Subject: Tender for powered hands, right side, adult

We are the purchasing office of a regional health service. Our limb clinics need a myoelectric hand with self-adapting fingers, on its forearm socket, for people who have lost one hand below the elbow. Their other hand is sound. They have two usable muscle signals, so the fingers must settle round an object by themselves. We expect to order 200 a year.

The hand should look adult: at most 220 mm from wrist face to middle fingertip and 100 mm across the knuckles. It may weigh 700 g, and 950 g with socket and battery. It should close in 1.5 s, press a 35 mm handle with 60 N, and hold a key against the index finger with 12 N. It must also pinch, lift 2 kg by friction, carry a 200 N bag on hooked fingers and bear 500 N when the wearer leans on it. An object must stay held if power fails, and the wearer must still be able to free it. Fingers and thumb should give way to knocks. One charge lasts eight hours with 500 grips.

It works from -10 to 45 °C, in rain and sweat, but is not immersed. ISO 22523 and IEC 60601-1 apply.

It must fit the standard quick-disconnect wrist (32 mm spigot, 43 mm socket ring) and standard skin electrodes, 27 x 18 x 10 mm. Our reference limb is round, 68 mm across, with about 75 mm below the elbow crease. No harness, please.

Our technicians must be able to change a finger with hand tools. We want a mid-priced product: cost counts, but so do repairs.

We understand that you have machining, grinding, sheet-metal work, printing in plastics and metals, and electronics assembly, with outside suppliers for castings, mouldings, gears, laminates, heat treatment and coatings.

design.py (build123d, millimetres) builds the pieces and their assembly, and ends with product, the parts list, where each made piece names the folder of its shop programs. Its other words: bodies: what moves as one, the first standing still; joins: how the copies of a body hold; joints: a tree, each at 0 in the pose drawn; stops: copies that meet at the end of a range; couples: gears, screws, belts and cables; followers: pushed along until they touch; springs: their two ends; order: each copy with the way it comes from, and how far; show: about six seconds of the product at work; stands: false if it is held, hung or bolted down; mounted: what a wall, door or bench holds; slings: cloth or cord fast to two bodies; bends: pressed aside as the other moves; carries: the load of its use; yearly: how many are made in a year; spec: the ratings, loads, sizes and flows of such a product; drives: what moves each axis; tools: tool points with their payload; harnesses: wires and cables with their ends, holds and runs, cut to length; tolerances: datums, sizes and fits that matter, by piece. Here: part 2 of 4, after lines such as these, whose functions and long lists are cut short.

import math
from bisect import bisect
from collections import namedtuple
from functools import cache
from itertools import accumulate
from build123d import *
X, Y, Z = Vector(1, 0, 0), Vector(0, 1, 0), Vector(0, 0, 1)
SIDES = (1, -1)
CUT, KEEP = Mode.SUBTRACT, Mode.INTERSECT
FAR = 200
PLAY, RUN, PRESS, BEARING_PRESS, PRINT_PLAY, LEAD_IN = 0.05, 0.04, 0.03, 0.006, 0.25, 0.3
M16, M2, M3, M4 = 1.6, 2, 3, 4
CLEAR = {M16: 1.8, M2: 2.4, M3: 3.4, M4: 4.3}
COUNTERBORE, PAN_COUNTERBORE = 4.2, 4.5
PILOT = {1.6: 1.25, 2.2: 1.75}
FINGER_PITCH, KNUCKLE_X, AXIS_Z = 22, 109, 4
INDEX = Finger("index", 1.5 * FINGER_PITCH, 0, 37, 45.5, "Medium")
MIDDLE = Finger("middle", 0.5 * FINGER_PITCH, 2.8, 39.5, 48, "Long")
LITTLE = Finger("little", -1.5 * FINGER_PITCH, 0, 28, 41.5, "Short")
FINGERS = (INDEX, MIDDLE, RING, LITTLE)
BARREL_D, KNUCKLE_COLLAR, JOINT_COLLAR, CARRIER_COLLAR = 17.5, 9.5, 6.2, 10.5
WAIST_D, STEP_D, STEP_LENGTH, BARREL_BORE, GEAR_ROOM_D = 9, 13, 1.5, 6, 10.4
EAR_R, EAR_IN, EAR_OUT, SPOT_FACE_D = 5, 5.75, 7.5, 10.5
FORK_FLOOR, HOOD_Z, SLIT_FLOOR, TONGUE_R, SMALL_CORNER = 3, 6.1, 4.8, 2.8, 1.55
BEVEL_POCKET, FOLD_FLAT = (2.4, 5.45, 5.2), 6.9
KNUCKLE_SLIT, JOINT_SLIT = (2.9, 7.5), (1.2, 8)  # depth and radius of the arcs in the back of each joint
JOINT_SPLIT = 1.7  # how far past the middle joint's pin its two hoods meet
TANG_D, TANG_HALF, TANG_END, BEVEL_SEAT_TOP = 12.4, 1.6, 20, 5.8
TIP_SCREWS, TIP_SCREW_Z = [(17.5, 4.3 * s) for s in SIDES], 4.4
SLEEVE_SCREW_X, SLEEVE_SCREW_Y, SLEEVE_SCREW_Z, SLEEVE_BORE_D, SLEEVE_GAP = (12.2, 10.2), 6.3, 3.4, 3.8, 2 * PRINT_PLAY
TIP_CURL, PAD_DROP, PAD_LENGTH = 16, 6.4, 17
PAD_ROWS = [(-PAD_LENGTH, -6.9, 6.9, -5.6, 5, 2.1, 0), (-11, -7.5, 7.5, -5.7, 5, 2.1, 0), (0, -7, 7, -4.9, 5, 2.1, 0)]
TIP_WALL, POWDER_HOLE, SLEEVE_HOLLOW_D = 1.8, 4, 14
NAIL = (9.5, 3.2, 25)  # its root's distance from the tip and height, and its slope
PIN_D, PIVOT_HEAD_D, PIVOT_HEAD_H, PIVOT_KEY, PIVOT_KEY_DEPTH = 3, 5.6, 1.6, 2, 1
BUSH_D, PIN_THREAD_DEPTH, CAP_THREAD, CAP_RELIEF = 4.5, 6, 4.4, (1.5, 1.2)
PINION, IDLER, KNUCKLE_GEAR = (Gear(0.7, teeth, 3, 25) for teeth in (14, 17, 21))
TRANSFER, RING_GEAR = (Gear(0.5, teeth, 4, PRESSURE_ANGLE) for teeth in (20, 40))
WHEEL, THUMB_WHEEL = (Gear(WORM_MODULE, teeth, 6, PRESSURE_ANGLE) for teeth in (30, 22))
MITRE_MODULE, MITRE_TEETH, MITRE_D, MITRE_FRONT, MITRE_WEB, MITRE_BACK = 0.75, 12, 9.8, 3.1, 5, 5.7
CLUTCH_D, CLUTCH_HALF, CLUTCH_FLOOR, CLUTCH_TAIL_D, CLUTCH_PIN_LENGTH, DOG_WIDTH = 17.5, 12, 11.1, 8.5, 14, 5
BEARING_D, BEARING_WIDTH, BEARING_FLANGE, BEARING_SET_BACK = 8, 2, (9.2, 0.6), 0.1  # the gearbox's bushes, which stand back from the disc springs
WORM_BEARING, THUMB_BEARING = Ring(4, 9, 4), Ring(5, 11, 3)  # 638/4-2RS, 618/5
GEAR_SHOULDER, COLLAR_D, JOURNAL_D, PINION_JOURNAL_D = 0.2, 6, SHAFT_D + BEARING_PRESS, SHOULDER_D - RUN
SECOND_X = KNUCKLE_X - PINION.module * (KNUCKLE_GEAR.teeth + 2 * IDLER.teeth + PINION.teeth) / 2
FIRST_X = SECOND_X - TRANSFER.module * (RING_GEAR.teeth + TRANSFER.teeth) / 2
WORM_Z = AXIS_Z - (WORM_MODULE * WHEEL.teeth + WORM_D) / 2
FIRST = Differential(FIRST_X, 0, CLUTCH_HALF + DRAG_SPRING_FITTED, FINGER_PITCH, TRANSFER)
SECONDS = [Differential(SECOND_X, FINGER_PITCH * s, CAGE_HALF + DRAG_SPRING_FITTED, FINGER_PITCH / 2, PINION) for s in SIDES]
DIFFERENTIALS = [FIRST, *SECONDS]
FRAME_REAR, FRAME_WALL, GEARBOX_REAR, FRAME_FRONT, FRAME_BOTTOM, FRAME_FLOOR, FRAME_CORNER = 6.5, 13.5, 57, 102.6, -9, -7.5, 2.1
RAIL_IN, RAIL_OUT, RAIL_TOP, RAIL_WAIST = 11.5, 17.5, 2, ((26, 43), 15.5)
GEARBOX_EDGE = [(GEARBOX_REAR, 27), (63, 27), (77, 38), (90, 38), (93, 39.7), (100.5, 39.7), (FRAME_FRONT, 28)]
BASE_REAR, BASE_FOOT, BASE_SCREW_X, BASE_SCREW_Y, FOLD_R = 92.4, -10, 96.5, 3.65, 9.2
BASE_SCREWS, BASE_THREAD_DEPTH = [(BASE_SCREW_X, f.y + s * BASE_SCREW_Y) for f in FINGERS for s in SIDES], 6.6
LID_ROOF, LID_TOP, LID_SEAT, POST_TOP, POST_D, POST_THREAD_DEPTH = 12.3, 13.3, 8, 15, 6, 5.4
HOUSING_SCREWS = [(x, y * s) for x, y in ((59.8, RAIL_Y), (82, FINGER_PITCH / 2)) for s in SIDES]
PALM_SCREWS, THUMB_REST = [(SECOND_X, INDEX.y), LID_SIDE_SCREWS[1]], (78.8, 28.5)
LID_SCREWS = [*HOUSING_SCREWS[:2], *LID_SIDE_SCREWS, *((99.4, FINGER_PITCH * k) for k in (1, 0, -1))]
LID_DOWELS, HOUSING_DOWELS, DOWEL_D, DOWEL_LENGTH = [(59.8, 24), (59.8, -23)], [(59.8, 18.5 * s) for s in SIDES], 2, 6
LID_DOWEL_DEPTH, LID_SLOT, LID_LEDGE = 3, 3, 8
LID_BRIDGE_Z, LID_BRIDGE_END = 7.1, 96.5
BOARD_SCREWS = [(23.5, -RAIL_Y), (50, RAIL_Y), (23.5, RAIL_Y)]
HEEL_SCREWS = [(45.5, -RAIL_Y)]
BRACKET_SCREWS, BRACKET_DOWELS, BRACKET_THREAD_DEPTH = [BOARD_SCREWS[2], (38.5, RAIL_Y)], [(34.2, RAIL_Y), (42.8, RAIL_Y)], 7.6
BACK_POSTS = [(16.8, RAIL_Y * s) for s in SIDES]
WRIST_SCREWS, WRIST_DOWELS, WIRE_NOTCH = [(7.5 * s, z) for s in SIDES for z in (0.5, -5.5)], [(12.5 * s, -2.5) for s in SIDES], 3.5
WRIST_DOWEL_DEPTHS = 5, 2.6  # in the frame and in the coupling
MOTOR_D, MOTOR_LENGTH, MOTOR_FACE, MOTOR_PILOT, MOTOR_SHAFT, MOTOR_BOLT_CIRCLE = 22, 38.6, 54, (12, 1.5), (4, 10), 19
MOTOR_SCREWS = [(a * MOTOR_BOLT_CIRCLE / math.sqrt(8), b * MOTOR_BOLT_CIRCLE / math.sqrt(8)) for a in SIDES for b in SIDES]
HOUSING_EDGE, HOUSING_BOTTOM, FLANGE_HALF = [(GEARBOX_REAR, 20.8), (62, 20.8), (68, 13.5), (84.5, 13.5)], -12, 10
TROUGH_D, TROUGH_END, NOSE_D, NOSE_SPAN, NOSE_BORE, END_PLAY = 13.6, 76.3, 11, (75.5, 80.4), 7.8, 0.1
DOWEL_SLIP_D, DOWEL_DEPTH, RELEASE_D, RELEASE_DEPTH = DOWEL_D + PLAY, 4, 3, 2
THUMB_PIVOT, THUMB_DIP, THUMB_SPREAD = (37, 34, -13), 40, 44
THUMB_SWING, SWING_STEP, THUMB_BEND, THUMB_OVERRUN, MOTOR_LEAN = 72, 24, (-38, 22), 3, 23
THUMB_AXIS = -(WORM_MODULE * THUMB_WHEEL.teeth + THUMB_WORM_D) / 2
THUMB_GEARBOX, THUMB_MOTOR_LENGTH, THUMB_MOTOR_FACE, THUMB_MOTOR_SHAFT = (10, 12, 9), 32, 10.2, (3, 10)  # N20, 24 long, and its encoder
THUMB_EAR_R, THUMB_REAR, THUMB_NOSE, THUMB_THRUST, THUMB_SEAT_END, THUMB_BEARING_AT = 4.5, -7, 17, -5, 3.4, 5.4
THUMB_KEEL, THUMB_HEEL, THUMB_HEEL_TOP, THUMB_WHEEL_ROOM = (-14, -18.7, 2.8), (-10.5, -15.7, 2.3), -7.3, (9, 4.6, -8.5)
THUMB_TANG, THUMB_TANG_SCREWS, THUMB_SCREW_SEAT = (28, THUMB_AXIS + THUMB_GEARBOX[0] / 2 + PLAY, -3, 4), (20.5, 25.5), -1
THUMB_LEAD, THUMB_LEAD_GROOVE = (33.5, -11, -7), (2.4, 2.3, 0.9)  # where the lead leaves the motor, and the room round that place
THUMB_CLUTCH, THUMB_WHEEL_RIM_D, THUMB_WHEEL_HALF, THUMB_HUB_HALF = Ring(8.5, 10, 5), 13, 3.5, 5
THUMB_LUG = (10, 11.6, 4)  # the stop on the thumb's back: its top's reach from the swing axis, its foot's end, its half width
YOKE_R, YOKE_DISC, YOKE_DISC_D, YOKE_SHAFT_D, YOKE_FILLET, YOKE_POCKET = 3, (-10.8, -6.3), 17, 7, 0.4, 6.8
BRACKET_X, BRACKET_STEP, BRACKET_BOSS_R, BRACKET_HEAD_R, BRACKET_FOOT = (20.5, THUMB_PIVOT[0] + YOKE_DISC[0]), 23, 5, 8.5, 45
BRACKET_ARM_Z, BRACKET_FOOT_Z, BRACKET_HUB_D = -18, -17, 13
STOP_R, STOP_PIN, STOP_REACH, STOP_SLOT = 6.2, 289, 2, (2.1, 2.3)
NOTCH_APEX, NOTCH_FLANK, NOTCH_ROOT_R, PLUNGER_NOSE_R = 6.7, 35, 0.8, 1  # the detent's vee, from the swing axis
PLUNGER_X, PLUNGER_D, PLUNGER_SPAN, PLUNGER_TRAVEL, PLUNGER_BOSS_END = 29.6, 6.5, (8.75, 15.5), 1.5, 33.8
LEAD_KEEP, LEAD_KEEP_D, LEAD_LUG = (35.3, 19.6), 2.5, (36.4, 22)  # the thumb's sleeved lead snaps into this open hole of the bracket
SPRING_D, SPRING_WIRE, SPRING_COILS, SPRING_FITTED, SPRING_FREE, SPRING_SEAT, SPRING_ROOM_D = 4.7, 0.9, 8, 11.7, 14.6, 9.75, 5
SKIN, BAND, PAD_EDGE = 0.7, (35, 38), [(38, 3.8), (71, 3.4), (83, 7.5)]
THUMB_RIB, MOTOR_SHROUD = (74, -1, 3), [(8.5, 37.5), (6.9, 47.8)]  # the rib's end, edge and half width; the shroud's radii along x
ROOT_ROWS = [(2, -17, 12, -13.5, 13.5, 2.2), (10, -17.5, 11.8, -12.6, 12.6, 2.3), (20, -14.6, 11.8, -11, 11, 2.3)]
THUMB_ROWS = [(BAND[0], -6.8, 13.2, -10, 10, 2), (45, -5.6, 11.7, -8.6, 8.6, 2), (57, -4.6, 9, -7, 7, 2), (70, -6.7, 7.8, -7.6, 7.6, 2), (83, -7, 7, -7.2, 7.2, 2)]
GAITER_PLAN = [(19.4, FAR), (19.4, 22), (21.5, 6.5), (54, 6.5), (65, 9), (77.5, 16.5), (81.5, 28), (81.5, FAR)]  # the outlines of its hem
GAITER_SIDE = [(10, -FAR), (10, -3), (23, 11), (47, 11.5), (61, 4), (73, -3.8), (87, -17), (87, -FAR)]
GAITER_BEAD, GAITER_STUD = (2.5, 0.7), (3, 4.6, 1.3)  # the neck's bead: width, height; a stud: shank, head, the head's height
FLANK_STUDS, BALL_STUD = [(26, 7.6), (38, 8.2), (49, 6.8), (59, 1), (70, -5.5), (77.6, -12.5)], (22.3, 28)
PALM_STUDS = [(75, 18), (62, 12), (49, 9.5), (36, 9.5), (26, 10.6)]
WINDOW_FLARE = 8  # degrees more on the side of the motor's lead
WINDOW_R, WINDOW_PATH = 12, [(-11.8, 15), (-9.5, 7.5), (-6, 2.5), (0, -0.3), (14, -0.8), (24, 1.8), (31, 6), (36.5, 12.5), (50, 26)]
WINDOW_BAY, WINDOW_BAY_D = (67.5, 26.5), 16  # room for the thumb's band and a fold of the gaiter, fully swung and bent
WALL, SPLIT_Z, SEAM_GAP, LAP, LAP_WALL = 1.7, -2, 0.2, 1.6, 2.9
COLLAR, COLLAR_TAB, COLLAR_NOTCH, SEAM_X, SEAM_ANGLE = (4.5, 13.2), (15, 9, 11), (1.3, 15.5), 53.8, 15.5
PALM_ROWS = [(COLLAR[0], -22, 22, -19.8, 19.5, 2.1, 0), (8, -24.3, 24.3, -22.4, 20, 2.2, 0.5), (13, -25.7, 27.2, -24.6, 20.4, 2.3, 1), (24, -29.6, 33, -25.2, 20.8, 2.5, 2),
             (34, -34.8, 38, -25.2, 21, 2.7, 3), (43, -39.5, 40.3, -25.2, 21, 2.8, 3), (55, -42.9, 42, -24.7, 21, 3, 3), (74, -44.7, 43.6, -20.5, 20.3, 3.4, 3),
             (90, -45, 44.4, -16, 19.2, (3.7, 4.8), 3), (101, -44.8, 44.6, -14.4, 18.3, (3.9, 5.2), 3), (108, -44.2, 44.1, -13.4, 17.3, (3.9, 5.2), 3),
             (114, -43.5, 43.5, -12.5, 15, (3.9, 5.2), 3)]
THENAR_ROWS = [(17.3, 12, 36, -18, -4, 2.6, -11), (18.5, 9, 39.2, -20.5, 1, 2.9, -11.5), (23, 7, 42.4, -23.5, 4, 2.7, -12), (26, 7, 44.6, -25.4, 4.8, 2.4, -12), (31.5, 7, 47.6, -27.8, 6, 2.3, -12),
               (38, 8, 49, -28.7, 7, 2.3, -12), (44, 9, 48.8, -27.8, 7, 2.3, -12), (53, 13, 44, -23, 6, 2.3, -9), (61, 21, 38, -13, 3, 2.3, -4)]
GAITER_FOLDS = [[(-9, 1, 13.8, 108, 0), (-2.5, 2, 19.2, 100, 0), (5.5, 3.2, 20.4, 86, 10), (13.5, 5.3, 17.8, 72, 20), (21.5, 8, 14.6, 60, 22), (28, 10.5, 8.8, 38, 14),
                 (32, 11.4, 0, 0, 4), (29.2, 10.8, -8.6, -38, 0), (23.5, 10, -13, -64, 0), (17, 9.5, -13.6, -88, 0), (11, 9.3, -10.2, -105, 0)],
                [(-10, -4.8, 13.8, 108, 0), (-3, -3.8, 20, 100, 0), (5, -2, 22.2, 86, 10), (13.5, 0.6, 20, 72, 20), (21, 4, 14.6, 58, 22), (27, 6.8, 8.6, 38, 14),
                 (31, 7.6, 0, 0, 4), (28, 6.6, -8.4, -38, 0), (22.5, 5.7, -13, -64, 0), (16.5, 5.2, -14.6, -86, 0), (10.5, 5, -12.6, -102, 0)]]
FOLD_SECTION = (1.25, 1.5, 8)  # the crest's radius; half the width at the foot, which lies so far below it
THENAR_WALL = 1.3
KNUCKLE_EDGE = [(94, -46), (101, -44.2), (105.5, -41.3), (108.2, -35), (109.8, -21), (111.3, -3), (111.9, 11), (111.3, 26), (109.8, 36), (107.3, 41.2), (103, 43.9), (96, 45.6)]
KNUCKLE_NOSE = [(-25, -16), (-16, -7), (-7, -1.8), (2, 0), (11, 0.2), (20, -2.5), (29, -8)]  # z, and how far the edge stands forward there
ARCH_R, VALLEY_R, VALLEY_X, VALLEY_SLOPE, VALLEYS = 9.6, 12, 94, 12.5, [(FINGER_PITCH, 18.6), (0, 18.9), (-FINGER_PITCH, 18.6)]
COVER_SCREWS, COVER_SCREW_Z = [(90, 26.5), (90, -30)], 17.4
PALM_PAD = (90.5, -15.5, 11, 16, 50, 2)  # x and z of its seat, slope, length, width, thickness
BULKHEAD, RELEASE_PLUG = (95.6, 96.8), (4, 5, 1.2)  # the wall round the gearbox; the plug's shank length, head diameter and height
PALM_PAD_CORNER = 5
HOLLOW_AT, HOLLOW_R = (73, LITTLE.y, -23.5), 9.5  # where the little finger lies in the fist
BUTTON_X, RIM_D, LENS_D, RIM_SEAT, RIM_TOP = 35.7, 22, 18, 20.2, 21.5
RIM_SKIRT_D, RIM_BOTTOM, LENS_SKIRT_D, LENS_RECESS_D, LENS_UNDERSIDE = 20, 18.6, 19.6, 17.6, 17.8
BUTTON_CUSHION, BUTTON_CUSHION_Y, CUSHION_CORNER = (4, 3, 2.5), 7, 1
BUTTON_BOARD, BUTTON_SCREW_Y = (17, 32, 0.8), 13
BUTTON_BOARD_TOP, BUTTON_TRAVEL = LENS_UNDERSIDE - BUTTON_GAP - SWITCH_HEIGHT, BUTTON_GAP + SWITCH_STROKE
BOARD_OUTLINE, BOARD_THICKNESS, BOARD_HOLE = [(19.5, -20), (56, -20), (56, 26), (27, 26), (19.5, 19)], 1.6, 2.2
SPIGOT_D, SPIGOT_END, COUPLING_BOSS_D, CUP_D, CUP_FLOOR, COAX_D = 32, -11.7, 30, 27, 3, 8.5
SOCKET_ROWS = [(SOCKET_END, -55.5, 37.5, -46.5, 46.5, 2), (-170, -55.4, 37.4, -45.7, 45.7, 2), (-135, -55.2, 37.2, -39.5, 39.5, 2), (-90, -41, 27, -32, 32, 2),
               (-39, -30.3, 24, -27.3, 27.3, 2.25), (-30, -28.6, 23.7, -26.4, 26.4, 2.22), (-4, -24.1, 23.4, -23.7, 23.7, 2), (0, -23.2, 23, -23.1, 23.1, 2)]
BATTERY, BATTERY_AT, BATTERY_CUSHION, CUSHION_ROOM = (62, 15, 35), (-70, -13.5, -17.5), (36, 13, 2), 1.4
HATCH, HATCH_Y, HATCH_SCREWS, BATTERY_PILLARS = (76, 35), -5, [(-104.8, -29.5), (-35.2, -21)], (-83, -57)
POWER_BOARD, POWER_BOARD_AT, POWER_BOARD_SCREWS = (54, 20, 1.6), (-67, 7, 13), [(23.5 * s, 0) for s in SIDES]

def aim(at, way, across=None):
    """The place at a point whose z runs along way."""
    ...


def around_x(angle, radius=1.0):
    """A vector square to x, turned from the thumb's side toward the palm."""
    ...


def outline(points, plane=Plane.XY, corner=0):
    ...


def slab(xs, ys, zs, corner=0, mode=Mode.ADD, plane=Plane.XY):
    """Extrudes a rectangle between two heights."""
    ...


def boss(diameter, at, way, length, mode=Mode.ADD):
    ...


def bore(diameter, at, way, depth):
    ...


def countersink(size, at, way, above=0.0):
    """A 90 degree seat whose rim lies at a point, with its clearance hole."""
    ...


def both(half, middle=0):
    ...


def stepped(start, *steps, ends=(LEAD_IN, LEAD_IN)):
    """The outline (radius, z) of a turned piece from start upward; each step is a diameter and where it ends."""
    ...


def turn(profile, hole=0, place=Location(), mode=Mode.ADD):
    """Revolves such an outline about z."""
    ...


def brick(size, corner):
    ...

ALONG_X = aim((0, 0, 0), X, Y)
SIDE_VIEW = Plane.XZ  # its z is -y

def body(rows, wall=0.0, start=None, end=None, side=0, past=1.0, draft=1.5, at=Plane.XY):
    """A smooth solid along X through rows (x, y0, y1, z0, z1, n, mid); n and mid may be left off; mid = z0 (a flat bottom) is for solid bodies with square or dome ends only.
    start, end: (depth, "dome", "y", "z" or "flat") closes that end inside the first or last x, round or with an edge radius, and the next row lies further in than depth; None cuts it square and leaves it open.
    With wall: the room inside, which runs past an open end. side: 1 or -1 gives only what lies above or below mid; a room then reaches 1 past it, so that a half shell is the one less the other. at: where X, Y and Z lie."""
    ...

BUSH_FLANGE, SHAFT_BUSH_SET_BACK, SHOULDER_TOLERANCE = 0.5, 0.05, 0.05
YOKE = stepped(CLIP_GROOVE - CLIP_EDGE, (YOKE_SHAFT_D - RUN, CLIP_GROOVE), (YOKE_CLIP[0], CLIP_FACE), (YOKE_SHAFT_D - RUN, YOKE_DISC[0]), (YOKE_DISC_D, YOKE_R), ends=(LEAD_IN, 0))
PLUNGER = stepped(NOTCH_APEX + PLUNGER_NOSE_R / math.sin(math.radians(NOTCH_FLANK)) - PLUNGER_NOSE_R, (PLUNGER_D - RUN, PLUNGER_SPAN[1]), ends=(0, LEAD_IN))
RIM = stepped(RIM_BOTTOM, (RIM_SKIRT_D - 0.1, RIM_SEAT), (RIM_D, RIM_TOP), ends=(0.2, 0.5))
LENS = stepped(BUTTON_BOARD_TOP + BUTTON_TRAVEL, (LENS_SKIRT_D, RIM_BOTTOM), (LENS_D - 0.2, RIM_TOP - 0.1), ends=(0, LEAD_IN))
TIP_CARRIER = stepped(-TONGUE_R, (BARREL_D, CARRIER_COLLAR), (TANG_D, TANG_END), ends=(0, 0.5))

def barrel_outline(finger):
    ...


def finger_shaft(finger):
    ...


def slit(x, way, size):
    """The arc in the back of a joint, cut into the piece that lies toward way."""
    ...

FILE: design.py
def finger_barrel(finger):
    with BuildPart() as barrel:
        turn(barrel_outline(finger), BARREL_BORE, ALONG_X)
        for x, way, hood, arc in ((0, 1, 0, KNUCKLE_SLIT), (finger.length, -1, finger.length + JOINT_SPLIT, JOINT_SLIT)):
            end = x - way * 2 * EAR_R
            with BuildSketch(SIDE_VIEW):
                add(outline([(end, BARREL_D), (hood + way * PLAY, BARREL_D), (hood + way * PLAY, 0), (x + way * FORK_FLOOR, 0), (x + way * FORK_FLOOR, -BARREL_D), (end, -BARREL_D)]))
                with Locations((x + way * EAR_R, 0)):
                    SlotCenterToCenter(2 * EAR_R, 2 * EAR_R, mode=CUT)
            extrude(amount=BARREL_D, both=True, mode=CUT)
            slab(both(EAR_IN), (-BARREL_D, HOOD_Z), (end, x + way * FORK_FLOOR), SMALL_CORNER, CUT, Plane.YZ)
            bore(GEAR_ROOM_D, (x, 0, 0), X * way, EAR_IN + BUSH_FLANGE)
            slab((BEVEL_POCKET[0], EAR_IN), both(BEVEL_POCKET[1]), (x, x + way * BEVEL_POCKET[2]), SMALL_CORNER, CUT, Plane.YZ)
            slit(hood, way, arc)
            for s in SIDES:
                bore(SPOT_FACE_D, (x, s * EAR_OUT, 0), Y * s, EAR_R)
            bore(BUSH_D, (x, -EAR_OUT, 0), Y, 2 * EAR_OUT)
        slab((0, KNUCKLE_COLLAR), both(FAR), (-FAR, -FOLD_FLAT), mode=CUT)
        slab((0, FORK_FLOOR), both(KNUCKLE_GEAR.width / 2 + 0.1), (0, FAR), mode=CUT)
    return barrel.part


def make_finger_tip_carrier():
    with BuildPart() as carrier:
        turn(TIP_CARRIER, 0, ALONG_X)
        slab((-FAR, JOINT_SPLIT + PLAY), both(FAR), both(FAR), mode=CUT)
        slab((-FAR, FOLD_R - 0.2), both(FAR), (-FAR, -TONGUE_R), mode=CUT)
        with BuildSketch(SIDE_VIEW):
            with Locations((TONGUE_R / 2, 0)):
                SlotCenterToCenter(TONGUE_R, 2 * TONGUE_R)
        extrude(amount=EAR_IN - PLAY, both=True)
        for s in SIDES:  # room for the barrel's ears
            with BuildSketch(SIDE_VIEW.offset(s * (EAR_IN - PLAY))):
                with Locations((0, -EAR_R)):
                    SlotCenterToCenter(2 * EAR_R, SPOT_FACE_D, rotation=90)
            extrude(amount=s * EAR_R, mode=CUT)
        slab((-BARREL_D, FORK_FLOOR), (-BARREL_D, BEVEL_SEAT_TOP), (0.02 - MITRE_FRONT, -BARREL_D), SMALL_CORNER, CUT, SIDE_VIEW)
        slit(JOINT_SPLIT, 1, JOINT_SLIT)
        bore(PIN_D, (0, -EAR_IN, 0), Y, 2 * EAR_IN)
        for s in SIDES:
            slab((CARRIER_COLLAR, FAR), both(FAR), (s * TANG_HALF, s * FAR), mode=CUT)
        with Locations(*TIP_SCREWS):
            Hole(M16 / 2)
    return carrier.part


def sleeve_screws(finger):
    return SLEEVE_SCREW_X[0], finger.length - SLEEVE_SCREW_X[1]


def finger_sleeve(finger):
    """One of two like halves that clamp the barrel's waist."""
    end, (near, far) = finger.length - JOINT_COLLAR, (x + s * (SLEEVE_BORE_D / 2 + 1) for x, s in zip(sleeve_screws(finger), SIDES))
    with BuildPart() as sleeve:
        turn(stepped(KNUCKLE_COLLAR + 0.15, (BARREL_D, end - 0.15), ends=(0.2, 0.2)), WAIST_D, ALONG_X)
        bore(STEP_D + 2 * PRINT_PLAY, (end, 0, 0), -X, STEP_LENGTH + PRINT_PLAY)
        if far > near:
            bore(SLEEVE_HOLLOW_D, (near, 0, 0), X, far - near)
        slab(both(FAR), both(FAR), (-FAR, SLEEVE_GAP / 2), mode=CUT)
        for x in sleeve_screws(finger):
            bore(CLEAR[M16], (x, -SLEEVE_SCREW_Y, 0), Z, BARREL_D)
            bore(SLEEVE_BORE_D, (x, -SLEEVE_SCREW_Y, SLEEVE_SCREW_Z), Z, BARREL_D)
            bore(PILOT[1.6], (x, SLEEVE_SCREW_Y, 0), Z, 4.2)
    return sleeve.part


def pad_place(finger):
    return Pos(finger.reach - 0.2, 0, -PAD_DROP) * Rot(0, TIP_CURL, 0)


def finger_tip(finger):
    r, tip = BARREL_D / 2, finger.reach
    rows = [(CARRIER_COLLAR, -r, r, -r, r, 2, 0), (17, -8.2, 8.2, -8.3, 8, 2, 0), (tip - 18, -7, 7, -7.3, 6, 2.1, -0.8), (tip - 12, -7.05, 7.05, -8.6, 4.3, 2.1, -2.3), (tip, -7, 7, -9.5, 2.5, 2.1, -4.6)]
    with BuildPart() as hollow:  # its powder runs out under the pad
        add(body(rows, TIP_WALL, end=(7.5, "dome"), draft=0))
        slab((TANG_END + TIP_WALL, tip - NAIL[0] / 2), both(FAR), both(FAR), mode=KEEP)
        slab((-PAD_LENGTH - TIP_WALL, BARREL_D), both(BARREL_D), (-BARREL_D, TIP_WALL), mode=CUT, plane=Plane(pad_place(finger)))
        turn(stepped(0, (POWDER_HOLE, 2 * TIP_WALL), ends=(0, 0)), 0, pad_place(finger) * Pos(POWDER_HOLE - PAD_LENGTH, 0, 0))
    with BuildPart() as shell:
        add(body(rows, end=(7.5, "dome"), draft=0))
        add(hollow.part, mode=CUT)
        slab((-PAD_LENGTH - 0.1, BARREL_D), both(BARREL_D), (-BARREL_D, 0), mode=CUT, plane=Plane(pad_place(finger)))
        slab(both(BARREL_D), both(BARREL_D), (0, BARREL_D), 0, CUT, Plane(Pos(tip - NAIL[0], 0, NAIL[1]) * Rot(0, NAIL[2], 0)))
        slab((0, TANG_END + 0.4), both(TANG_D / 2 + 0.15), (-TANG_HALF - PRINT_PLAY, TANG_HALF), mode=CUT)
        for x, y in TIP_SCREWS:
            bore(CLEAR[M16], (x, y, -TANG_HALF - 0.8), Z, BARREL_D)
            bore(COUNTERBORE, (x, y, TIP_SCREW_Z), Z, BARREL_D)
    return shell.part


def make_finger_pad():
    with BuildPart() as pad:
        add(body(PAD_ROWS, end=(7.5, "dome"), side=-1))
    return pad.part


def make_short_finger_barrel():
    return finger_barrel(LITTLE)


def make_medium_finger_barrel():
    return finger_barrel(INDEX)


def make_long_finger_barrel():
    return finger_barrel(MIDDLE)


def make_short_finger_shaft():
    return finger_shaft(LITTLE)


def make_medium_finger_shaft():
    return finger_shaft(INDEX)


def make_long_finger_shaft():
    return finger_shaft(MIDDLE)


def make_short_finger_sleeve():
    return finger_sleeve(LITTLE)


def make_medium_finger_sleeve():
    return finger_sleeve(INDEX)


def make_long_finger_sleeve():
    return finger_sleeve(MIDDLE)


def make_short_finger_tip():
    return finger_tip(LITTLE)


def make_medium_finger_tip():
    return finger_tip(INDEX)


def make_long_finger_tip():
    return finger_tip(MIDDLE)


# ---- Palm frame
def bearing_seats():
    """x and y of each gearbox bearing's flanged face, and the way along y that its body runs."""
    return [(x, y + s * at, s * way) for x, y, inner, span, pinion in DIFFERENTIALS for s in SIDES
            for at, way in ((inner + BEARING_WIDTH, -1), (span + pinion.width / 2 + GEAR_SHOULDER, 1))]


def seat_runs():
    """From where to where a ball mill runs to cut each row of bearing seats."""
    return [[Vector(x, end, AXIS_Z) for end in both(span + (5.3 if y else 4.3), y)] for x, y, _, span, _ in DIFFERENTIALS]


def gearbox_block(heights):
    extrude(outline([*((x, -y) for x, y in GEARBOX_EDGE), *GEARBOX_EDGE[::-1]], Plane.XY.offset(heights[0]), 1.5), heights[1] - heights[0])
    for finger in FINGERS:  # room for the folded fingers
        bore(2 * FOLD_R, (KNUCKLE_X + finger.lead, finger.y, -FAR / 2), Z, FAR)


def gearbox_rooms(gears, bases):
    """The pockets that frame and lid share, between these heights."""
    wide, narrow = (gear.width / 2 + GEAR_SHOULDER + BEARING_FLANGE[1] + PLAY for gear in (TRANSFER, PINION))
    wall = BEARING_WIDTH - BEARING_FLANGE[1] - PLAY
    slab((MOTOR_FACE - 5, SECOND_X + 9), both(SECONDS[0].inner), gears, FRAME_CORNER, CUT)
    slab(both(CLUTCH_D / 2 + 0.5, FIRST_X), both(FIRST.inner), gears, FRAME_CORNER, CUT)
    for s, second in zip(SIDES, SECONDS):
        slab(both(9, SECOND_X), both(second.inner, second.y), gears, FRAME_CORNER, CUT)
        slab(both(7, FIRST_X), (s * (FIRST.inner + wall), s * (FINGER_PITCH + wide)), gears, FRAME_CORNER, CUT)
        slab((FIRST_X, SECOND_X + 11.5), both(wide, second.y), gears, FRAME_CORNER, CUT)
    for finger in FINGERS:
        slab((SECOND_X - 7, FAR), both(narrow, finger.y), bases[:1] + gears[1:], FRAME_CORNER, CUT)
        slab((BASE_REAR, FAR), both(EAR_IN, finger.y), bases, FRAME_CORNER, CUT)


def cut_seats():
    for start, end in seat_runs():
        with BuildSketch(Plane.XY.offset(AXIS_Z), mode=Mode.PRIVATE) as groove:
            with Locations((start.X, (start.Y + end.Y) / 2)):
                SlotCenterToCenter(end.Y - start.Y, BEARING_D, rotation=90)
                Rectangle(FAR, FAR, align=(Align.MIN, Align.CENTER), mode=KEEP)
        revolve(groove.sketch, Axis(start, Y), mode=CUT)


def pocketed_frame():
    with BuildPart() as frame:
        gearbox_block((FRAME_BOTTOM, AXIS_Z))
        slab((FRAME_REAR, GEARBOX_REAR + 3), both(RAIL_OUT), (FRAME_BOTTOM, AXIS_Z), 1.5)
        fillet([e for e in frame.edges().filter_by(Axis.Z) if abs(e.center().X - GEARBOX_REAR) + abs(abs(e.center().Y) - RAIL_OUT) < 0.01], 4.2)
        slab((FRAME_WALL, GEARBOX_REAR), both(RAIL_IN), both(FAR), FRAME_CORNER, CUT)
        slab(RAIL_WAIST[0], (-RAIL_WAIST[1], -FAR), both(FAR), 5.2, CUT)  # the rail that carries no thumb is slimmer
        slab((MOTOR_FACE - 5, NOSE_SPAN[1] + 0.5), both(SECONDS[0].inner), both(FAR), FRAME_CORNER, CUT)
        slab((MOTOR_FACE - 5, FIRST_X), both(FLANGE_HALF - 1), both(FAR), FRAME_CORNER, CUT)
        slab((FRAME_WALL, GEARBOX_REAR), both(FAR), (RAIL_TOP, FAR), mode=CUT)
        for x, y in BOARD_SCREWS:
            boss(4.6, (x, y, RAIL_TOP), Z, AXIS_Z - RAIL_TOP)
        gearbox_rooms((FRAME_FLOOR, AXIS_Z), (AXIS_Z + BASE_FOOT, AXIS_Z))
        slab((0, FRAME_WALL + 3), both(WIRE_NOTCH), (-WIRE_NOTCH, FAR), mode=CUT)
    return frame.part


def make_palm_frame():
    with BuildPart() as frame:
        add(pocketed_frame())
        cut_seats()
        with Locations(*LID_SCREWS, *BOARD_SCREWS, *HOUSING_SCREWS[2:], *HEEL_SCREWS, PALM_SCREWS[0]):
            Hole(M2 / 2)
        for x, y in BRACKET_SCREWS:
            bore(M3, (x, y, FRAME_BOTTOM), Z, BRACKET_THREAD_DEPTH)
        for x, y in LID_DOWELS:
            bore(DOWEL_D, (x, y, AXIS_Z), -Z, DOWEL_DEPTH)
        for x, y in HOUSING_DOWELS + BRACKET_DOWELS:
            bore(DOWEL_D, (x, y, FRAME_BOTTOM), Z, DOWEL_DEPTH)
        with Locations(*BACK_POSTS):
            Hole(CLEAR[M2] / 2)
        for x, y in BASE_SCREWS:
            countersink(M2, (x, y, FRAME_BOTTOM), Z)
        for y, z in WRIST_SCREWS:
            bore(M3, (FRAME_REAR, y, z), X, FRAME_WALL - FRAME_REAR)
        for y, z in WRIST_DOWELS:
            bore(DOWEL_D, (FRAME_REAR, y, z), X, WRIST_DOWEL_DEPTHS[0])
    return frame.part


def lid_ledges():
    """The spans in x and y over which the lid is cut down to the seats of its rear and its front screws."""
    rear = [((x - LID_LEDGE, x + FRAME_CORNER), (y - s * FRAME_CORNER, s * INDEX.y)) for (x, y), s in zip(LID_SCREWS, SIDES)]
    return rear + [((x - FRAME_CORNER, x + LID_LEDGE), both(LID_LEDGE / 2, y)) for x, y in LID_SCREWS[4:]]


def pocketed_lid():
    """Bridges over the knuckle bases' tails tie its bearing webs to the front screws."""
    with BuildPart() as lid:
        gearbox_block((AXIS_Z, LID_TOP))
        gearbox_rooms((AXIS_Z, LID_ROOF), (AXIS_Z, LID_BRIDGE_Z))
        for finger in FINGERS:
            slab((LID_BRIDGE_END, FAR), both(EAR_IN, finger.y), (AXIS_Z, LID_ROOF), FRAME_CORNER, CUT)
        for x, y in COVER_SCREWS:
            boss(POST_D, (x, y, LID_TOP), Z, POST_TOP - LID_TOP)
        for (x, y, *_), wheel in zip(DIFFERENTIALS, (WHEEL, RING_GEAR, RING_GEAR)):  # the large wheels stand through the roof
            slab(both(9.5, x), both(wheel.width / 2 + 0.3, y), (LID_ROOF, POST_TOP), FRAME_CORNER, CUT)
        slab(both(5, FIRST_X), both(FIRST.inner), (LID_ROOF, LID_TOP), FRAME_CORNER, CUT)
        for xs, ys in lid_ledges():
            slab(xs, ys, (LID_SEAT, LID_TOP), FRAME_CORNER, CUT)
        with BuildSketch(Plane.XY.offset(AXIS_Z)):  # the second dowel only clocks the lid
            with Locations(LID_DOWELS[1]):
                SlotOverall(LID_SLOT, DOWEL_D + RUN / 2, rotation=90)
        extrude(amount=LID_DOWEL_DEPTH, mode=CUT)
    return lid.part


def make_gearbox_lid():
    with BuildPart() as lid:
        add(pocketed_lid())
        cut_seats()
        for x, y in COVER_SCREWS:
            bore(M3, (x, y, POST_TOP), -Z, POST_THREAD_DEPTH)
        with Locations(*((x, y, LID_TOP) for x, y in LID_SCREWS)):
            CounterBoreHole(CLEAR[M2] / 2, COUNTERBORE / 2, LID_TOP - LID_SEAT)
        bore(DOWEL_D, (*LID_DOWELS[0], AXIS_Z), Z, LID_DOWEL_DEPTH)
    return lid.part


def make_worm_housing():
    """Its trough keeps the worm in grease, and its plate shuts the frame's floor."""
    with BuildPart() as housing:
        extrude(outline([*((x, -y) for x, y in HOUSING_EDGE), *HOUSING_EDGE[::-1]], Plane.XY.offset(HOUSING_BOTTOM), 2.1), FRAME_BOTTOM - HOUSING_BOTTOM)
        boss(TROUGH_D, (GEARBOX_REAR, 0, WORM_Z), X, TROUGH_END - GEARBOX_REAR)
        fillet([e for e in housing.edges().filter_by(Axis.X) if abs(e.center().Z - HOUSING_BOTTOM) < 0.01 and abs(e.center().Y) < TROUGH_D / 2], 3.1)
        slab(both(FAR), both(FAR), (FRAME_BOTTOM, FAR), mode=CUT)
        boss(NOSE_D, (NOSE_SPAN[0], 0, WORM_Z), X, NOSE_SPAN[1] - NOSE_SPAN[0])
        slab(both(FLANGE_HALF), both(FLANGE_HALF, WORM_Z), (MOTOR_FACE, GEARBOX_REAR), 3, plane=Plane.YZ)
        for diameter, end in ((MOTOR_PILOT[0], NOSE_SPAN[0]), (WORM_BEARING.outside, NOSE_SPAN[0] + WORM_BEARING.width + END_PLAY), (NOSE_BORE, FAR)):
            bore(diameter, (MOTOR_FACE, 0, WORM_Z), X, end - MOTOR_FACE)
        for y, z in MOTOR_SCREWS:
            bore(CLEAR[M2], (MOTOR_FACE, y, WORM_Z + z), X, GEARBOX_REAR - MOTOR_FACE)
        with Locations(*HOUSING_SCREWS):
            Hole(CLEAR[M2] / 2)
        with Locations(*HOUSING_DOWELS):
            Hole(DOWEL_SLIP_D / 2)
    return housing.part


# ---- Thumb
def stop_pin_tip():
    return Vector(BRACKET_X[1] + STOP_REACH, *THUMB_PIVOT[1:]) + around_x(STOP_PIN, STOP_R)


def vee(plane, tip_r):
    """The detent's vee, which opens along the plane's x."""
    with BuildSketch(plane) as sketch:
        add(outline([(NOTCH_APEX, 0), *((NOTCH_APEX + 3, 3 * s * math.tan(math.radians(NOTCH_FLANK))) for s in SIDES)]))
        fillet(sketch.vertices().sort_by(Axis.X)[0], tip_r)
    return sketch.sketch


def make_thumb_bracket():
    (rear, face), (_, y, z) = BRACKET_X, THUMB_PIVOT
    with BuildPart() as bracket:
        with BuildSketch(Plane.YZ.offset(rear)):
            with Locations((y, z)):
                Circle(BRACKET_HEAD_R)
            add(outline([(y + BRACKET_BOSS_R, z - BRACKET_BOSS_R), (y + BRACKET_BOSS_R, z + FAR), (y - FAR, z + FAR), (y - FAR, z - BRACKET_BOSS_R)], corner=BRACKET_BOSS_R), mode=KEEP)
            add(outline([(RAIL_OUT, FRAME_BOTTOM), (RAIL_OUT, BRACKET_ARM_Z), (y, BRACKET_ARM_Z), (y, FRAME_BOTTOM)]))
        extrude(amount=face - rear)
        boss(BRACKET_HUB_D, (face, y, z), -X, face - BRACKET_STEP)
        slab((rear, BRACKET_FOOT), (RAIL_IN, RAIL_OUT), (BRACKET_FOOT_Z, FRAME_BOTTOM))
        slab((face, PLUNGER_BOSS_END), (RAIL_IN, y - PLUNGER_SPAN[0]), (BRACKET_FOOT_Z, FRAME_BOTTOM))
        slab((face, LEAD_LUG[0]), (RAIL_IN, LEAD_LUG[1]), (BRACKET_FOOT_Z, FRAME_BOTTOM))
        bore(YOKE_SHAFT_D, (rear, y, z), X, face - rear)
        turn([(YOKE_SHAFT_D / 2, -YOKE_FILLET), (YOKE_SHAFT_D / 2 + YOKE_FILLET, 0)], 0, aim((face, y, z), X), CUT)
        bore(PLUNGER_D, (PLUNGER_X, y, z), -Y, PLUNGER_SPAN[1] + PLUNGER_TRAVEL + 0.5)
        bore(SPRING_ROOM_D, (PLUNGER_X, y, z), -Y, SPRING_SEAT + SPRING_FITTED)
        bore(DOWEL_D, stop_pin_tip(), -X, DOWEL_LENGTH + 0.5)
        with Locations(*BRACKET_SCREWS):
            Hole(CLEAR[M3] / 2)
        with Locations(LEAD_KEEP):
            Hole(LEAD_KEEP_D / 2)
        for x, y in BRACKET_DOWELS:
            bore(DOWEL_SLIP_D, (x, y, FRAME_BOTTOM), -Z, DOWEL_DEPTH)
    return bracket.part


def make_thumb_yoke():
    (rear, front), room = YOKE_DISC, THUMB_WHEEL_HALF + PLAY
    with BuildPart() as yoke:
        turn(YOKE, 0, ALONG_X)
        fillet([e for e in yoke.edges().filter_by(GeomType.CIRCLE) if abs(e.arc_center.X - rear) < 0.01 and e.radius < YOKE_SHAFT_D], YOKE_FILLET)
        slab((front, FAR), both(FAR), both(FAR), mode=CUT)
        with BuildSketch(Plane.YZ.offset(rear)):  # its ends stop the thumb's swing
            with BuildLine(mode=Mode.PRIVATE) as way:
                CenterArc((0, 0), STOP_R, THUMB_DIP - STOP_PIN, THUMB_SWING)
            SlotArc(way.edge(), STOP_SLOT[0])
        extrude(amount=STOP_SLOT[1], mode=CUT)
        for turned in range(0, THUMB_SWING + 1, SWING_STEP):
            extrude(vee(Plane((rear, 0, 0), around_x(180 - THUMB_DIP - turned), X), NOTCH_ROOT_R), front - rear, mode=CUT)
        slab((front, 0), both(YOKE_R), both(EAR_IN - PLAY))
        Cylinder(YOKE_R, 2 * (EAR_IN - PLAY))
        slab((front, FAR), both(FAR), both(room), mode=CUT)
        slab(both(YOKE_POCKET), both(room), (-THUMB_WHEEL_ROOM[0], 0), SMALL_CORNER, CUT, Plane.YZ)
        Hole(PIN_D / 2)
    return yoke.part

def make_detent_plunger():
    """A cup over the spring; z runs from the swing axis. Its wedge lies along a notch of the yoke."""
    with BuildPart() as plunger:
        slab(both(PLUNGER_D), both(PLUNGER_D), PLUNGER_SPAN)
        extrude(vee(Plane.ZY, PLUNGER_NOSE_R), PLUNGER_D, both=True)
        turn([(PLUNGER[0][0], NOTCH_APEX), *PLUNGER[1:]], mode=KEEP)
        bore(SPRING_ROOM_D, (0, 0, SPRING_SEAT), Z, FAR)
    return plunger.part


def make_detent_spring():
    with BuildPart() as spring:
        turn(stepped(0, (SPRING_D, SPRING_FITTED), ends=(0, 0)), SPRING_D - 2 * SPRING_WIRE)
    return spring.part


def make_thumb_body():
    """x runs along the motor, z along the pivot. The worm has a bearing at each end; the motor rides on it, and the channel takes its torque."""
    tang_end, channel, top, tang_half = THUMB_TANG
    (room_end, room_half, room_floor), (lug_top, lug_foot, lug_half) = THUMB_WHEEL_ROOM, THUMB_LUG
    stop = [Vector(YOKE_DISC[1], y).rotate(Axis.Z, THUMB_BEND[0] - THUMB_OVERRUN - THUMB_SPREAD - MOTOR_LEAN) for y in (lug_top, YOKE_POCKET - 1)]
    with BuildPart() as thumb:
        extrude(outline([(-4.2, 1.5), (THUMB_REAR, THUMB_HEEL_TOP), (THUMB_REAR, THUMB_KEEL[1]), (THUMB_NOSE, THUMB_KEEL[1]), (THUMB_NOSE, top), (room_end, top), (3.2, 3.1)]), EAR_OUT, both=True)
        Cylinder(THUMB_EAR_R, 2 * EAR_OUT)
        slab((THUMB_NOSE, tang_end), (channel, top), both(tang_half))
        extrude(outline([(lug_foot, top), *((at.X, at.Y) for at in stop), (stop[1].X, top)]), lug_half, both=True)  # forced back, it lands on the yoke's disc
        for (flank, bottom, half), end in ((THUMB_KEEL, THUMB_NOSE), (THUMB_HEEL, THUMB_SEAT_END)):
            edge = [(bottom, half), (flank, EAR_OUT), (flank, FAR), (-FAR, FAR)]
            extrude(outline([*edge, *((y, -z) for y, z in edge[::-1])], Plane.YZ.offset(end)), -FAR, mode=CUT)
        slab((THUMB_THRUST, THUMB_BEARING_AT), both(EAR_IN), both(FAR), SMALL_CORNER, CUT, SIDE_VIEW)  # room for the worm
        slab((-FAR, 0), (THUMB_HEEL_TOP, FAR), both(EAR_IN), mode=CUT)  # the fork
        slab((0, room_end), both(room_half), (-FAR, -room_floor), SMALL_CORNER, CUT, SIDE_VIEW)
        slab((THUMB_BEARING_AT + THUMB_BEARING.width, FAR), both(THUMB_GEARBOX[1] / 2 + PLAY), (-channel, FAR), SMALL_CORNER, CUT, SIDE_VIEW)
        bore(THUMB_BEARING.outside + RUN, (THUMB_SEAT_END, THUMB_AXIS, 0), X, FAR)
        bore(BUSH_D, (0, THUMB_AXIS, 0), -X, THUMB_NOSE)
        Hole(BUSH_D / 2)
        for x in THUMB_TANG_SCREWS:
            bore(M2, (x, top, 0), -Y, 5)
    return thumb.part


@cache
def thumb_skin():
    return body(ROOT_ROWS[-2:] + THUMB_ROWS, end=(7, "dome"), draft=0)


@cache
def thumb_pad_zone():
    """All beyond the band, except the thumb's hard back, the rib that carries the pad and the motor's shroud."""
    end, edge, half = THUMB_RIB
    with BuildPart() as zone:
        extrude(outline([*PAD_EDGE, (FAR, 0), (FAR, -BARREL_D), (BAND[1], -BARREL_D)], corner=2), BARREL_D, both=True)
        loft([outline([(0, -half - grow), (end + grow, -half - grow), (end + grow, half + grow), (0, half + grow)], SIDE_VIEW.offset(-y), 2 + grow) for y, grow in ((edge, 0), (edge + 10, 0.7))],
             ruled=True, mode=CUT)
        turn(MOTOR_SHROUD, 0, aim((0, PAD_EDGE[1][1], 0), X, Y), CUT)
    return zone.part


@cache
def thumb_former():
    """The thumb without its pad."""
    with BuildPart() as former:
        add(thumb_skin())
        add(thumb_pad_zone(), mode=CUT)
    return former.part


def make_thumb_pad():
    with BuildPart() as pad:
        add(thumb_skin())
        add(thumb_pad_zone(), mode=KEEP)
    return pad.part


@cache
def thumb_root(wall=0.0):
    return body(ROOT_ROWS + THUMB_ROWS[:1], wall, past=0, draft=0)


@cache
def thumb_neck():
    """The thumb under the gaiter, with a groove for its bead."""
    with BuildPart() as neck:
        add(thumb_root(SKIN))
        slab((BAND[0] - GAITER_BEAD[0], FAR), both(FAR), both(FAR), mode=CUT)
        add(thumb_root(SKIN + GAITER_BEAD[1]))
    return neck.part


def thumb_motor_case(play=0.0):
    """z runs along the shaft, from the gearbox's face."""
    flats, width, length = THUMB_GEARBOX
    with BuildPart() as case:
        boss(width + 2 * play, (0, 0, 0), -Z, THUMB_MOTOR_LENGTH + play)
        slab(both(flats / 2 + play), both(FAR), both(FAR), mode=KEEP)
        slab(both(flats / 2 + play), both(width / 2 + play), (0, -length - play))
    return case.part


THUMB_MOTOR_SEAT = aim((THUMB_MOTOR_FACE, THUMB_AXIS, 0), -X, -Y)


def make_thumb_core():
    leaning = Rot(0, 0, MOTOR_LEAN)
    plane, (tang_end, _, top, tang_half) = Plane(leaning), THUMB_TANG
    (lead_x, lead_y, lead_z), (groove_past, groove_half, groove_over) = THUMB_LEAD, THUMB_LEAD_GROOVE
    with BuildPart() as core:
        add(thumb_former())
        slab((-FAR, BAND[0]), both(FAR), both(FAR), mode=CUT)
        with BuildPart():  # the motor lead's groove lies open under the gaiter
            add(thumb_neck())
            slab(both(FAR), both(groove_half, lead_y), (-FAR, 0), mode=CUT, plane=plane)
        slab((0, lead_x + groove_past), both(groove_half, lead_y), (lead_z - groove_over, 0), mode=CUT, plane=plane)
        slab((-FAR, THUMB_NOSE + 0.1), both(FAR), both(FAR), mode=CUT, plane=plane)
        add(leaning * THUMB_MOTOR_SEAT * thumb_motor_case(PRINT_PLAY), mode=CUT)
        slab((0, tang_end + 0.4), (THUMB_AXIS, top), both(tang_half + 0.15), mode=CUT, plane=plane)
        for x in THUMB_TANG_SCREWS:
            countersink(M2, plane.from_local_coords((x, THUMB_SCREW_SEAT, 0)), -plane.y_dir, 8)
    return core.part


# ---- Covers
@cache
def palm_loft(wall=0.0):
    return body(PALM_ROWS, wall, draft=0)


@cache
def knuckle_end(inset=0.0):
    """All that lies behind the covers' curved front."""
    plans = []
    for z, forward in KNUCKLE_NOSE:
        edge = [Vector(x + forward - inset, y, z) for x, y in KNUCKLE_EDGE]
        corners = [edge[-1], Vector(0, edge[-1].Y, z), Vector(0, edge[0].Y, z), edge[0]]
        plans.append(Wire([Edge.make_spline(edge), *(Edge.make_line(a, b) for a, b in zip(corners, corners[1:]))]))
    return Solid.make_loft(plans)


@cache
def thumb_window():
    sections, middle, inner = [], THUMB_DIP + THUMB_SWING / 2, THUMB_DIP + THUMB_SWING + WINDOW_FLARE
    for x, out in WINDOW_PATH:
        centre = Vector(THUMB_PIVOT) + X * x + around_x(middle, out)
        arc = [centre + around_x(angle, WINDOW_R) for angle in (THUMB_DIP - 90, middle - 180, inner + 90)]
        corners = [arc[2], arc[2] + around_x(inner, 40), arc[0] + around_x(THUMB_DIP, 40), arc[0]]
        sections.append(Wire([Edge.make_three_point_arc(*arc), *(Edge.make_line(a, b) for a, b in zip(corners, corners[1:]))]))
    return Solid.make_loft(sections, ruled=True)


SWING_IN_HAND = Pos(THUMB_PIVOT) * Rot(-THUMB_DIP, 0, 0)
THUMB_IN_HAND = SWING_IN_HAND * Rot(0, 0, THUMB_SPREAD)
SEAM = Plane(Pos(SEAM_X, 0, 0) * Rot(0, 0, -SEAM_ANGLE))


def lap(plane, edge, heights, set_back=0):
    """A lip inside the wall that runs on past a cover's edge, under its neighbour."""
    with BuildPart() as root:
        add(palm_loft(WALL / 2))
        slab((edge - set_back - LAP, edge - set_back), both(FAR), heights, mode=KEEP, plane=plane)
    with BuildPart() as lip:
        add(palm_loft(WALL + 0.15))
        slab((edge - set_back - 1, edge + LAP), both(FAR), heights, mode=KEEP, plane=plane)
        add(root.part)
        add(palm_loft(LAP_WALL), mode=CUT)
    return lip.part


def posts(spots, diameter, start, way):
    """Posts from a height out to the covers' wall."""
    with BuildPart() as standing:
        for x, y in spots:
            boss(diameter, (x, y, start), way, 30)
        add(palm_loft(WALL / 2), mode=KEEP)
    return standing.part


def palm_side_posts(spots, head_room=COUNTERBORE):
    add(posts(spots, head_room + 2, FRAME_BOTTOM, -Z))
    for x, y in spots:
        bore(CLEAR[M2], (x, y, FRAME_BOTTOM), -Z, 30)
        bore(head_room, (x, y, FRAME_BOTTOM - 2), -Z, 30)


def collar_side(gap):
    """The collar from the side: a tab on each flank runs on between the covers, and notches let a blade lift them."""
    end, (tab, tip, root), (depth, at) = COLLAR[1] + gap, COLLAR_TAB, COLLAR_NOTCH
    notch = [] if gap else [(end, at + 1), (end - depth, at + 0.4), (end - depth, at - 0.6), (end, at - 1.4)]
    edge = [(0, FAR), (end, FAR), *notch, (end, root), (tab + gap, tip)]
    return outline([*edge, *((x, -z) for x, z in edge[::-1])], SIDE_VIEW)


@cache
def thenar(wall=0.0):
    return body(THENAR_ROWS[bool(wall):], wall, past=0, draft=0)


def gaiter_folds(wall=0.0):
    """With a wall, the hollows inside them."""
    crest, foot, depth = FOLD_SECTION
    with BuildLine(Plane.XY, mode=Mode.PRIVATE) as fold:
        top = ThreePointArc((-crest, crest - wall), (-wall, 0), (-crest, wall - crest))
        Polyline(top @ 1, (-depth - wall, wall - foot), (-depth - wall, foot - wall), top @ 0)
    return [Solid.make_loft([SWING_IN_HAND * Pos(x, y, z) * Rot(0, -way, -droop) * fold.wire() for x, y, z, way, droop in crests]) for crests in GAITER_FOLDS]


@cache
def stud_places():
    """The place of each on the covers' outside, and the wall that it goes through."""
    rays = [*((palm_loft(), WALL, Axis((x, FAR, z), -Y)) for x, z in FLANK_STUDS), *((palm_loft(), WALL, Axis((x, y, -FAR), Z)) for x, y in PALM_STUDS),
            (thenar(), THENAR_WALL, Axis((*BALL_STUD, -FAR), Z))]
    return [(aim(*cover.find_intersection_points(ray)[0]), wall) for cover, wall, ray in rays]


def studs():
    shank, head, height = GAITER_STUD
    return [place * round_part(stepped(-wall - height, (head, -wall), (shank, SKIN / 2), ends=(1, 0))) for place, wall in stud_places()]


def stud_holes():
    shank, head, height = GAITER_STUD
    add([place * round_part(stepped(-wall - height, (head + 2 * PRINT_PLAY, -wall), (shank, SKIN), ends=(0, 0))) for place, wall in stud_places()], mode=CUT)


@cache
def gaiter_outside():
    with BuildPart() as outside:
        for shape in (palm_loft(-SKIN), thenar(-SKIN), THUMB_IN_HAND * thumb_root(), *gaiter_folds()):
            add(shape)
        extrude(outline(GAITER_PLAN, corner=5), FAR, both=True, mode=KEEP)
        extrude(outline(GAITER_SIDE, SIDE_VIEW, 10), FAR, both=True, mode=KEEP)
    return outside.part


def make_thumb_gaiter():
    """It shuts the thumb's window, and its hollow folds open as the thumb spreads or swings. Nothing is bonded: its neck lies in the thumb's groove, and its hem is buttoned to the covers."""
    with BuildPart() as gaiter:
        add(gaiter_outside())
        for inside in (palm_loft(), thenar(), THUMB_IN_HAND * thumb_neck(), *gaiter_folds(SKIN)):
            add(inside, mode=CUT)
        add(studs())
    return gaiter.part


@cache
def black_shell():
    """The hand from the collar to the slanting seam, with the ball of the thumb."""
    with BuildPart() as shell:
        add(palm_loft())
        add(thenar())
        extrude(collar_side(SEAM_GAP), FAR, both=True, mode=CUT)
        slab((-FAR, -SEAM_GAP), both(FAR), both(FAR), mode=KEEP, plane=SEAM)
        add(palm_loft(WALL), mode=CUT)
        add(thenar(THENAR_WALL), mode=CUT)
        add(thumb_window(), mode=CUT)
        stud_holes()
    return shell.part


def back_side():
    """The black covers part lower on the thumb's side."""
    _, y, z = THUMB_PIVOT
    return outline([(-FAR, SPLIT_Z), (y - 12, SPLIT_Z), (y, z - 1), (FAR, z - 1), (FAR, FAR), (-FAR, FAR)], Plane.YZ)


def make_black_back_cover():
    _, pivot_y, pivot_z = THUMB_PIVOT
    with BuildPart() as cover:
        add(black_shell())
        extrude(back_side(), FAR, mode=KEEP)
        slab((BRACKET_X[0] - PRINT_PLAY, BRACKET_STEP), (pivot_y, pivot_y + BRACKET_BOSS_R + PRINT_PLAY), (pivot_z, pivot_z + BRACKET_HEAD_R - 0.8), mode=CUT)  # room for the thumb bracket
        add(lap(SEAM, -SEAM_GAP, (LID_TOP + 0.5, FAR)))
        add(posts(BACK_POSTS, 5, RAIL_TOP, Z))
        add(posts([(BUTTON_X, 0)], RIM_D + 2, RIM_BOTTOM - 0.6, Z))
        add(posts([(BUTTON_X, s * BUTTON_SCREW_Y) for s in SIDES], 4.2, BUTTON_BOARD_TOP, Z))
        bore(RIM_SKIRT_D + PRINT_PLAY, (BUTTON_X, 0, 0), Z, FAR)
        bore(RIM_D + 2 * PRINT_PLAY, (BUTTON_X, 0, RIM_SEAT), Z, FAR)
        for x, y in BACK_POSTS:
            bore(PILOT[2.2], (x, y, RAIL_TOP), Z, 7.5)
        for s in SIDES:
            bore(PILOT[1.6], (BUTTON_X, s * BUTTON_SCREW_Y, BUTTON_BOARD_TOP), Z, 3.9)
    return cover.part


def make_black_heel_cover():
    with BuildPart() as cover:
        add(black_shell())
        extrude(back_side(), FAR, mode=CUT)
        palm_side_posts(HEEL_SCREWS)
        palm_side_posts(BACK_POSTS, PAN_COUNTERBORE)
    return cover.part


def valley_axes():
    """Start, way and length of the rounds that dip into the back between the knuckles."""
    return [((VALLEY_X, y, z + VALLEY_R + 0.35), Vector(1, 0, -math.tan(math.radians(VALLEY_SLOPE))).normalized(), 30) for y, z in VALLEYS]


@cache
def white_shell():
    """The hand from the seam to the knuckles, with an arch for each finger."""
    with BuildPart() as room:
        add(palm_loft(WALL))
        add(knuckle_end(WALL), mode=KEEP)
        with BuildPart(mode=CUT):  # a bulkhead round the gearbox shuts the hand behind the arches
            slab(BULKHEAD, both(FAR), both(FAR))
            slab(both(FAR), both(GEARBOX_EDGE[-2][1] + PRINT_PLAY), (FRAME_BOTTOM - PRINT_PLAY, LID_TOP + PRINT_PLAY), mode=CUT)
        for y, _ in VALLEYS:  # ribs between the fingers
            slab((FRAME_FRONT + 0.5, FAR), both(FINGER_PITCH / 2 - ARCH_R - 0.1, y), both(FAR), mode=CUT)
        for axis in valley_axes():  # the wall follows the valleys
            bore(2 * (VALLEY_R + WALL), *axis)
    with BuildPart() as shell:
        add(palm_loft())
        add(knuckle_end(), mode=KEEP)
        slab((0, FAR), both(FAR), both(FAR), mode=KEEP, plane=SEAM)
        add(room.part, mode=CUT)
        for finger in FINGERS:
            x = KNUCKLE_X + finger.lead
            slab(both(ARCH_R, finger.y), (-FAR, AXIS_Z + ARCH_R), (x - EAR_R - 0.6, FAR), ARCH_R - 0.1, CUT, Plane.YZ)
            bore(2 * ARCH_R - 0.2, (x, finger.y, AXIS_Z - 2), -Z, FAR)
    return shell.part


def make_white_back_cover():
    with BuildPart() as cover:
        add(white_shell())
        slab(both(FAR), both(FAR), (SPLIT_Z, FAR), mode=KEEP)
        for axis in valley_axes():
            bore(2 * VALLEY_R, *axis)
        slab((SECOND_X, FRAME_FRONT - 1), both(GEARBOX_EDGE[-2][1] + 0.1), (0, LID_TOP + 0.1), mode=CUT)  # room for the lid's corners
        add(posts(COVER_SCREWS, POST_D + 2, POST_TOP, Z))
        for x, y in COVER_SCREWS:
            countersink(M3, (x, y, COVER_SCREW_Z), -Z, 5)
    return cover.part


def palm_pad_place():
    return Pos(PALM_PAD[0], 0, PALM_PAD[1]) * Rot(0, 180 - PALM_PAD[2], 0)


def finger_hollow(radius):
    with BuildPart() as hollow:
        with BuildSketch(Plane(HOLLOW_AT)):
            with Locations((LITTLE.reach / 2, 0)):
                SlotCenterToCenter(LITTLE.reach, 2 * radius)
                Rectangle(FAR, FAR, align=(Align.CENTER, Align.MAX), mode=KEEP)
        revolve(axis=Axis(HOLLOW_AT, X))
    return hollow.part


def make_white_palm_shell():
    seat, (length, width) = Plane(palm_pad_place()), PALM_PAD[3:5]
    with BuildPart() as backing:
        slab(both(length / 2 + 1), both(width / 2 + 1), (-1.4, 5), 6, plane=seat)
        add(finger_hollow(HOLLOW_R + WALL))
        slab((KNUCKLE_X - ARCH_R, FAR), (-FAR, -width / 2), both(FAR), mode=CUT)
        slab((BULKHEAD[0], FRAME_FRONT), both(RELEASE_D), (-FAR, FRAME_BOTTOM - PRINT_PLAY))
        add(palm_loft(WALL / 2), mode=KEEP)
    with BuildPart() as cover:
        add(white_shell())
        slab(both(FAR), both(FAR), (-FAR, SPLIT_Z), mode=KEEP)
        add(backing.part)
        slab(both(length / 2 + 0.2), both(width / 2 + 0.2), (0, 5), PALM_PAD_CORNER + 0.2, CUT, seat)
        palm_side_posts(PALM_SCREWS)
        add(posts([THUMB_REST], POST_D, FRAME_BOTTOM, -Z))  # it props the shell under the folded thumb
        add(finger_hollow(HOLLOW_R), mode=CUT)
        bore(RELEASE_D, (NOSE_SPAN[1], 0, WORM_Z), X, FAR)  # the release key's way, and room for its plug
        slab((FRAME_FRONT, FAR), both(RELEASE_D + 2), both(FAR), mode=CUT)
        bore(NOSE_D + 2 * PRINT_PLAY, (TROUGH_END, 0, WORM_Z), X, NOSE_SPAN[1] + PRINT_PLAY - TROUGH_END)
        bore(TROUGH_D + 2 * PRINT_PLAY, (GEARBOX_REAR, 0, WORM_Z), X, TROUGH_END + PRINT_PLAY - GEARBOX_REAR)
        add(thumb_window(), mode=CUT)
        bore(WINDOW_BAY_D, (*WINDOW_BAY, FRAME_BOTTOM), -Z, FAR)
        stud_holes()
    return cover.part


def make_palm_pad():
    length, width, thickness = PALM_PAD[3:]
    with BuildPart() as pad:
        slab(both(length / 2), both(width / 2), (0, thickness), PALM_PAD_CORNER)
    return pad.part


def make_wrist_collar():
    with BuildPart() as room:
        add(palm_loft(WALL))
        slab((FRAME_REAR, FAR), both(FAR), both(FAR), mode=KEEP)
    with BuildPart() as collar:
        add(palm_loft())
        extrude(collar_side(0), FAR, both=True, mode=KEEP)
        add(room.part, mode=CUT)
        for s in SIDES:
            add(lap(Plane.XY, COLLAR[1], (s * (COLLAR_TAB[2] + 0.5), s * FAR), COLLAR_NOTCH[0]))
        for x, y in BACK_POSTS:
            bore(PAN_COUNTERBORE + 2 + 2 * PRINT_PLAY, (x, y, -FAR / 2), Z, FAR)
        bore(COUPLING_BOSS_D + 0.3, (0, 0, 0), X, FRAME_REAR)
    return collar.part


def make_button_rim():
    with BuildPart() as rim:
        turn(RIM, LENS_D)
    return rim.part


def make_button_lens():
    """Foam holds it up against the rim; under a knock its skirt lands on the board and spares the switch."""
    with BuildPart() as lens:
        turn(LENS)
        bore(LENS_RECESS_D, (0, 0, LENS_UNDERSIDE), -Z, FAR)
    return lens.part


def make_button_cushion():
    return brick(BUTTON_CUSHION, CUSHION_CORNER)


def make_main_board():
    with BuildPart() as board:
        extrude(outline(BOARD_OUTLINE, corner=1), BOARD_THICKNESS)
        with Locations(*BOARD_SCREWS):
            Hole(BOARD_HOLE / 2)
    return board.part


def make_power_board():
    with BuildPart() as board:
        add(brick(POWER_BOARD, 1))
        with Locations(*POWER_BOARD_SCREWS):
            Hole(CLEAR[M2] / 2)
    return board.part


def make_button_board():
    length, width, thickness = BUTTON_BOARD
    with BuildPart() as board:
        slab(both(length / 2), both(width / 2), (0, thickness), 1)
        with Locations(*((0, s * BUTTON_SCREW_Y) for s in SIDES)):
            Hole(CLEAR[M16] / 2)
    return board.part


# ---- Socket
@cache
def socket_loft(wall=0.0):
    return body(SOCKET_ROWS, wall, draft=0)


def hatch_plan(play, mode):
    slab(both(HATCH[0] / 2 + play, BATTERY_AT[0]), both(HATCH[1] / 2 + play, HATCH_Y), (-FAR, 0), 5 + play, mode)
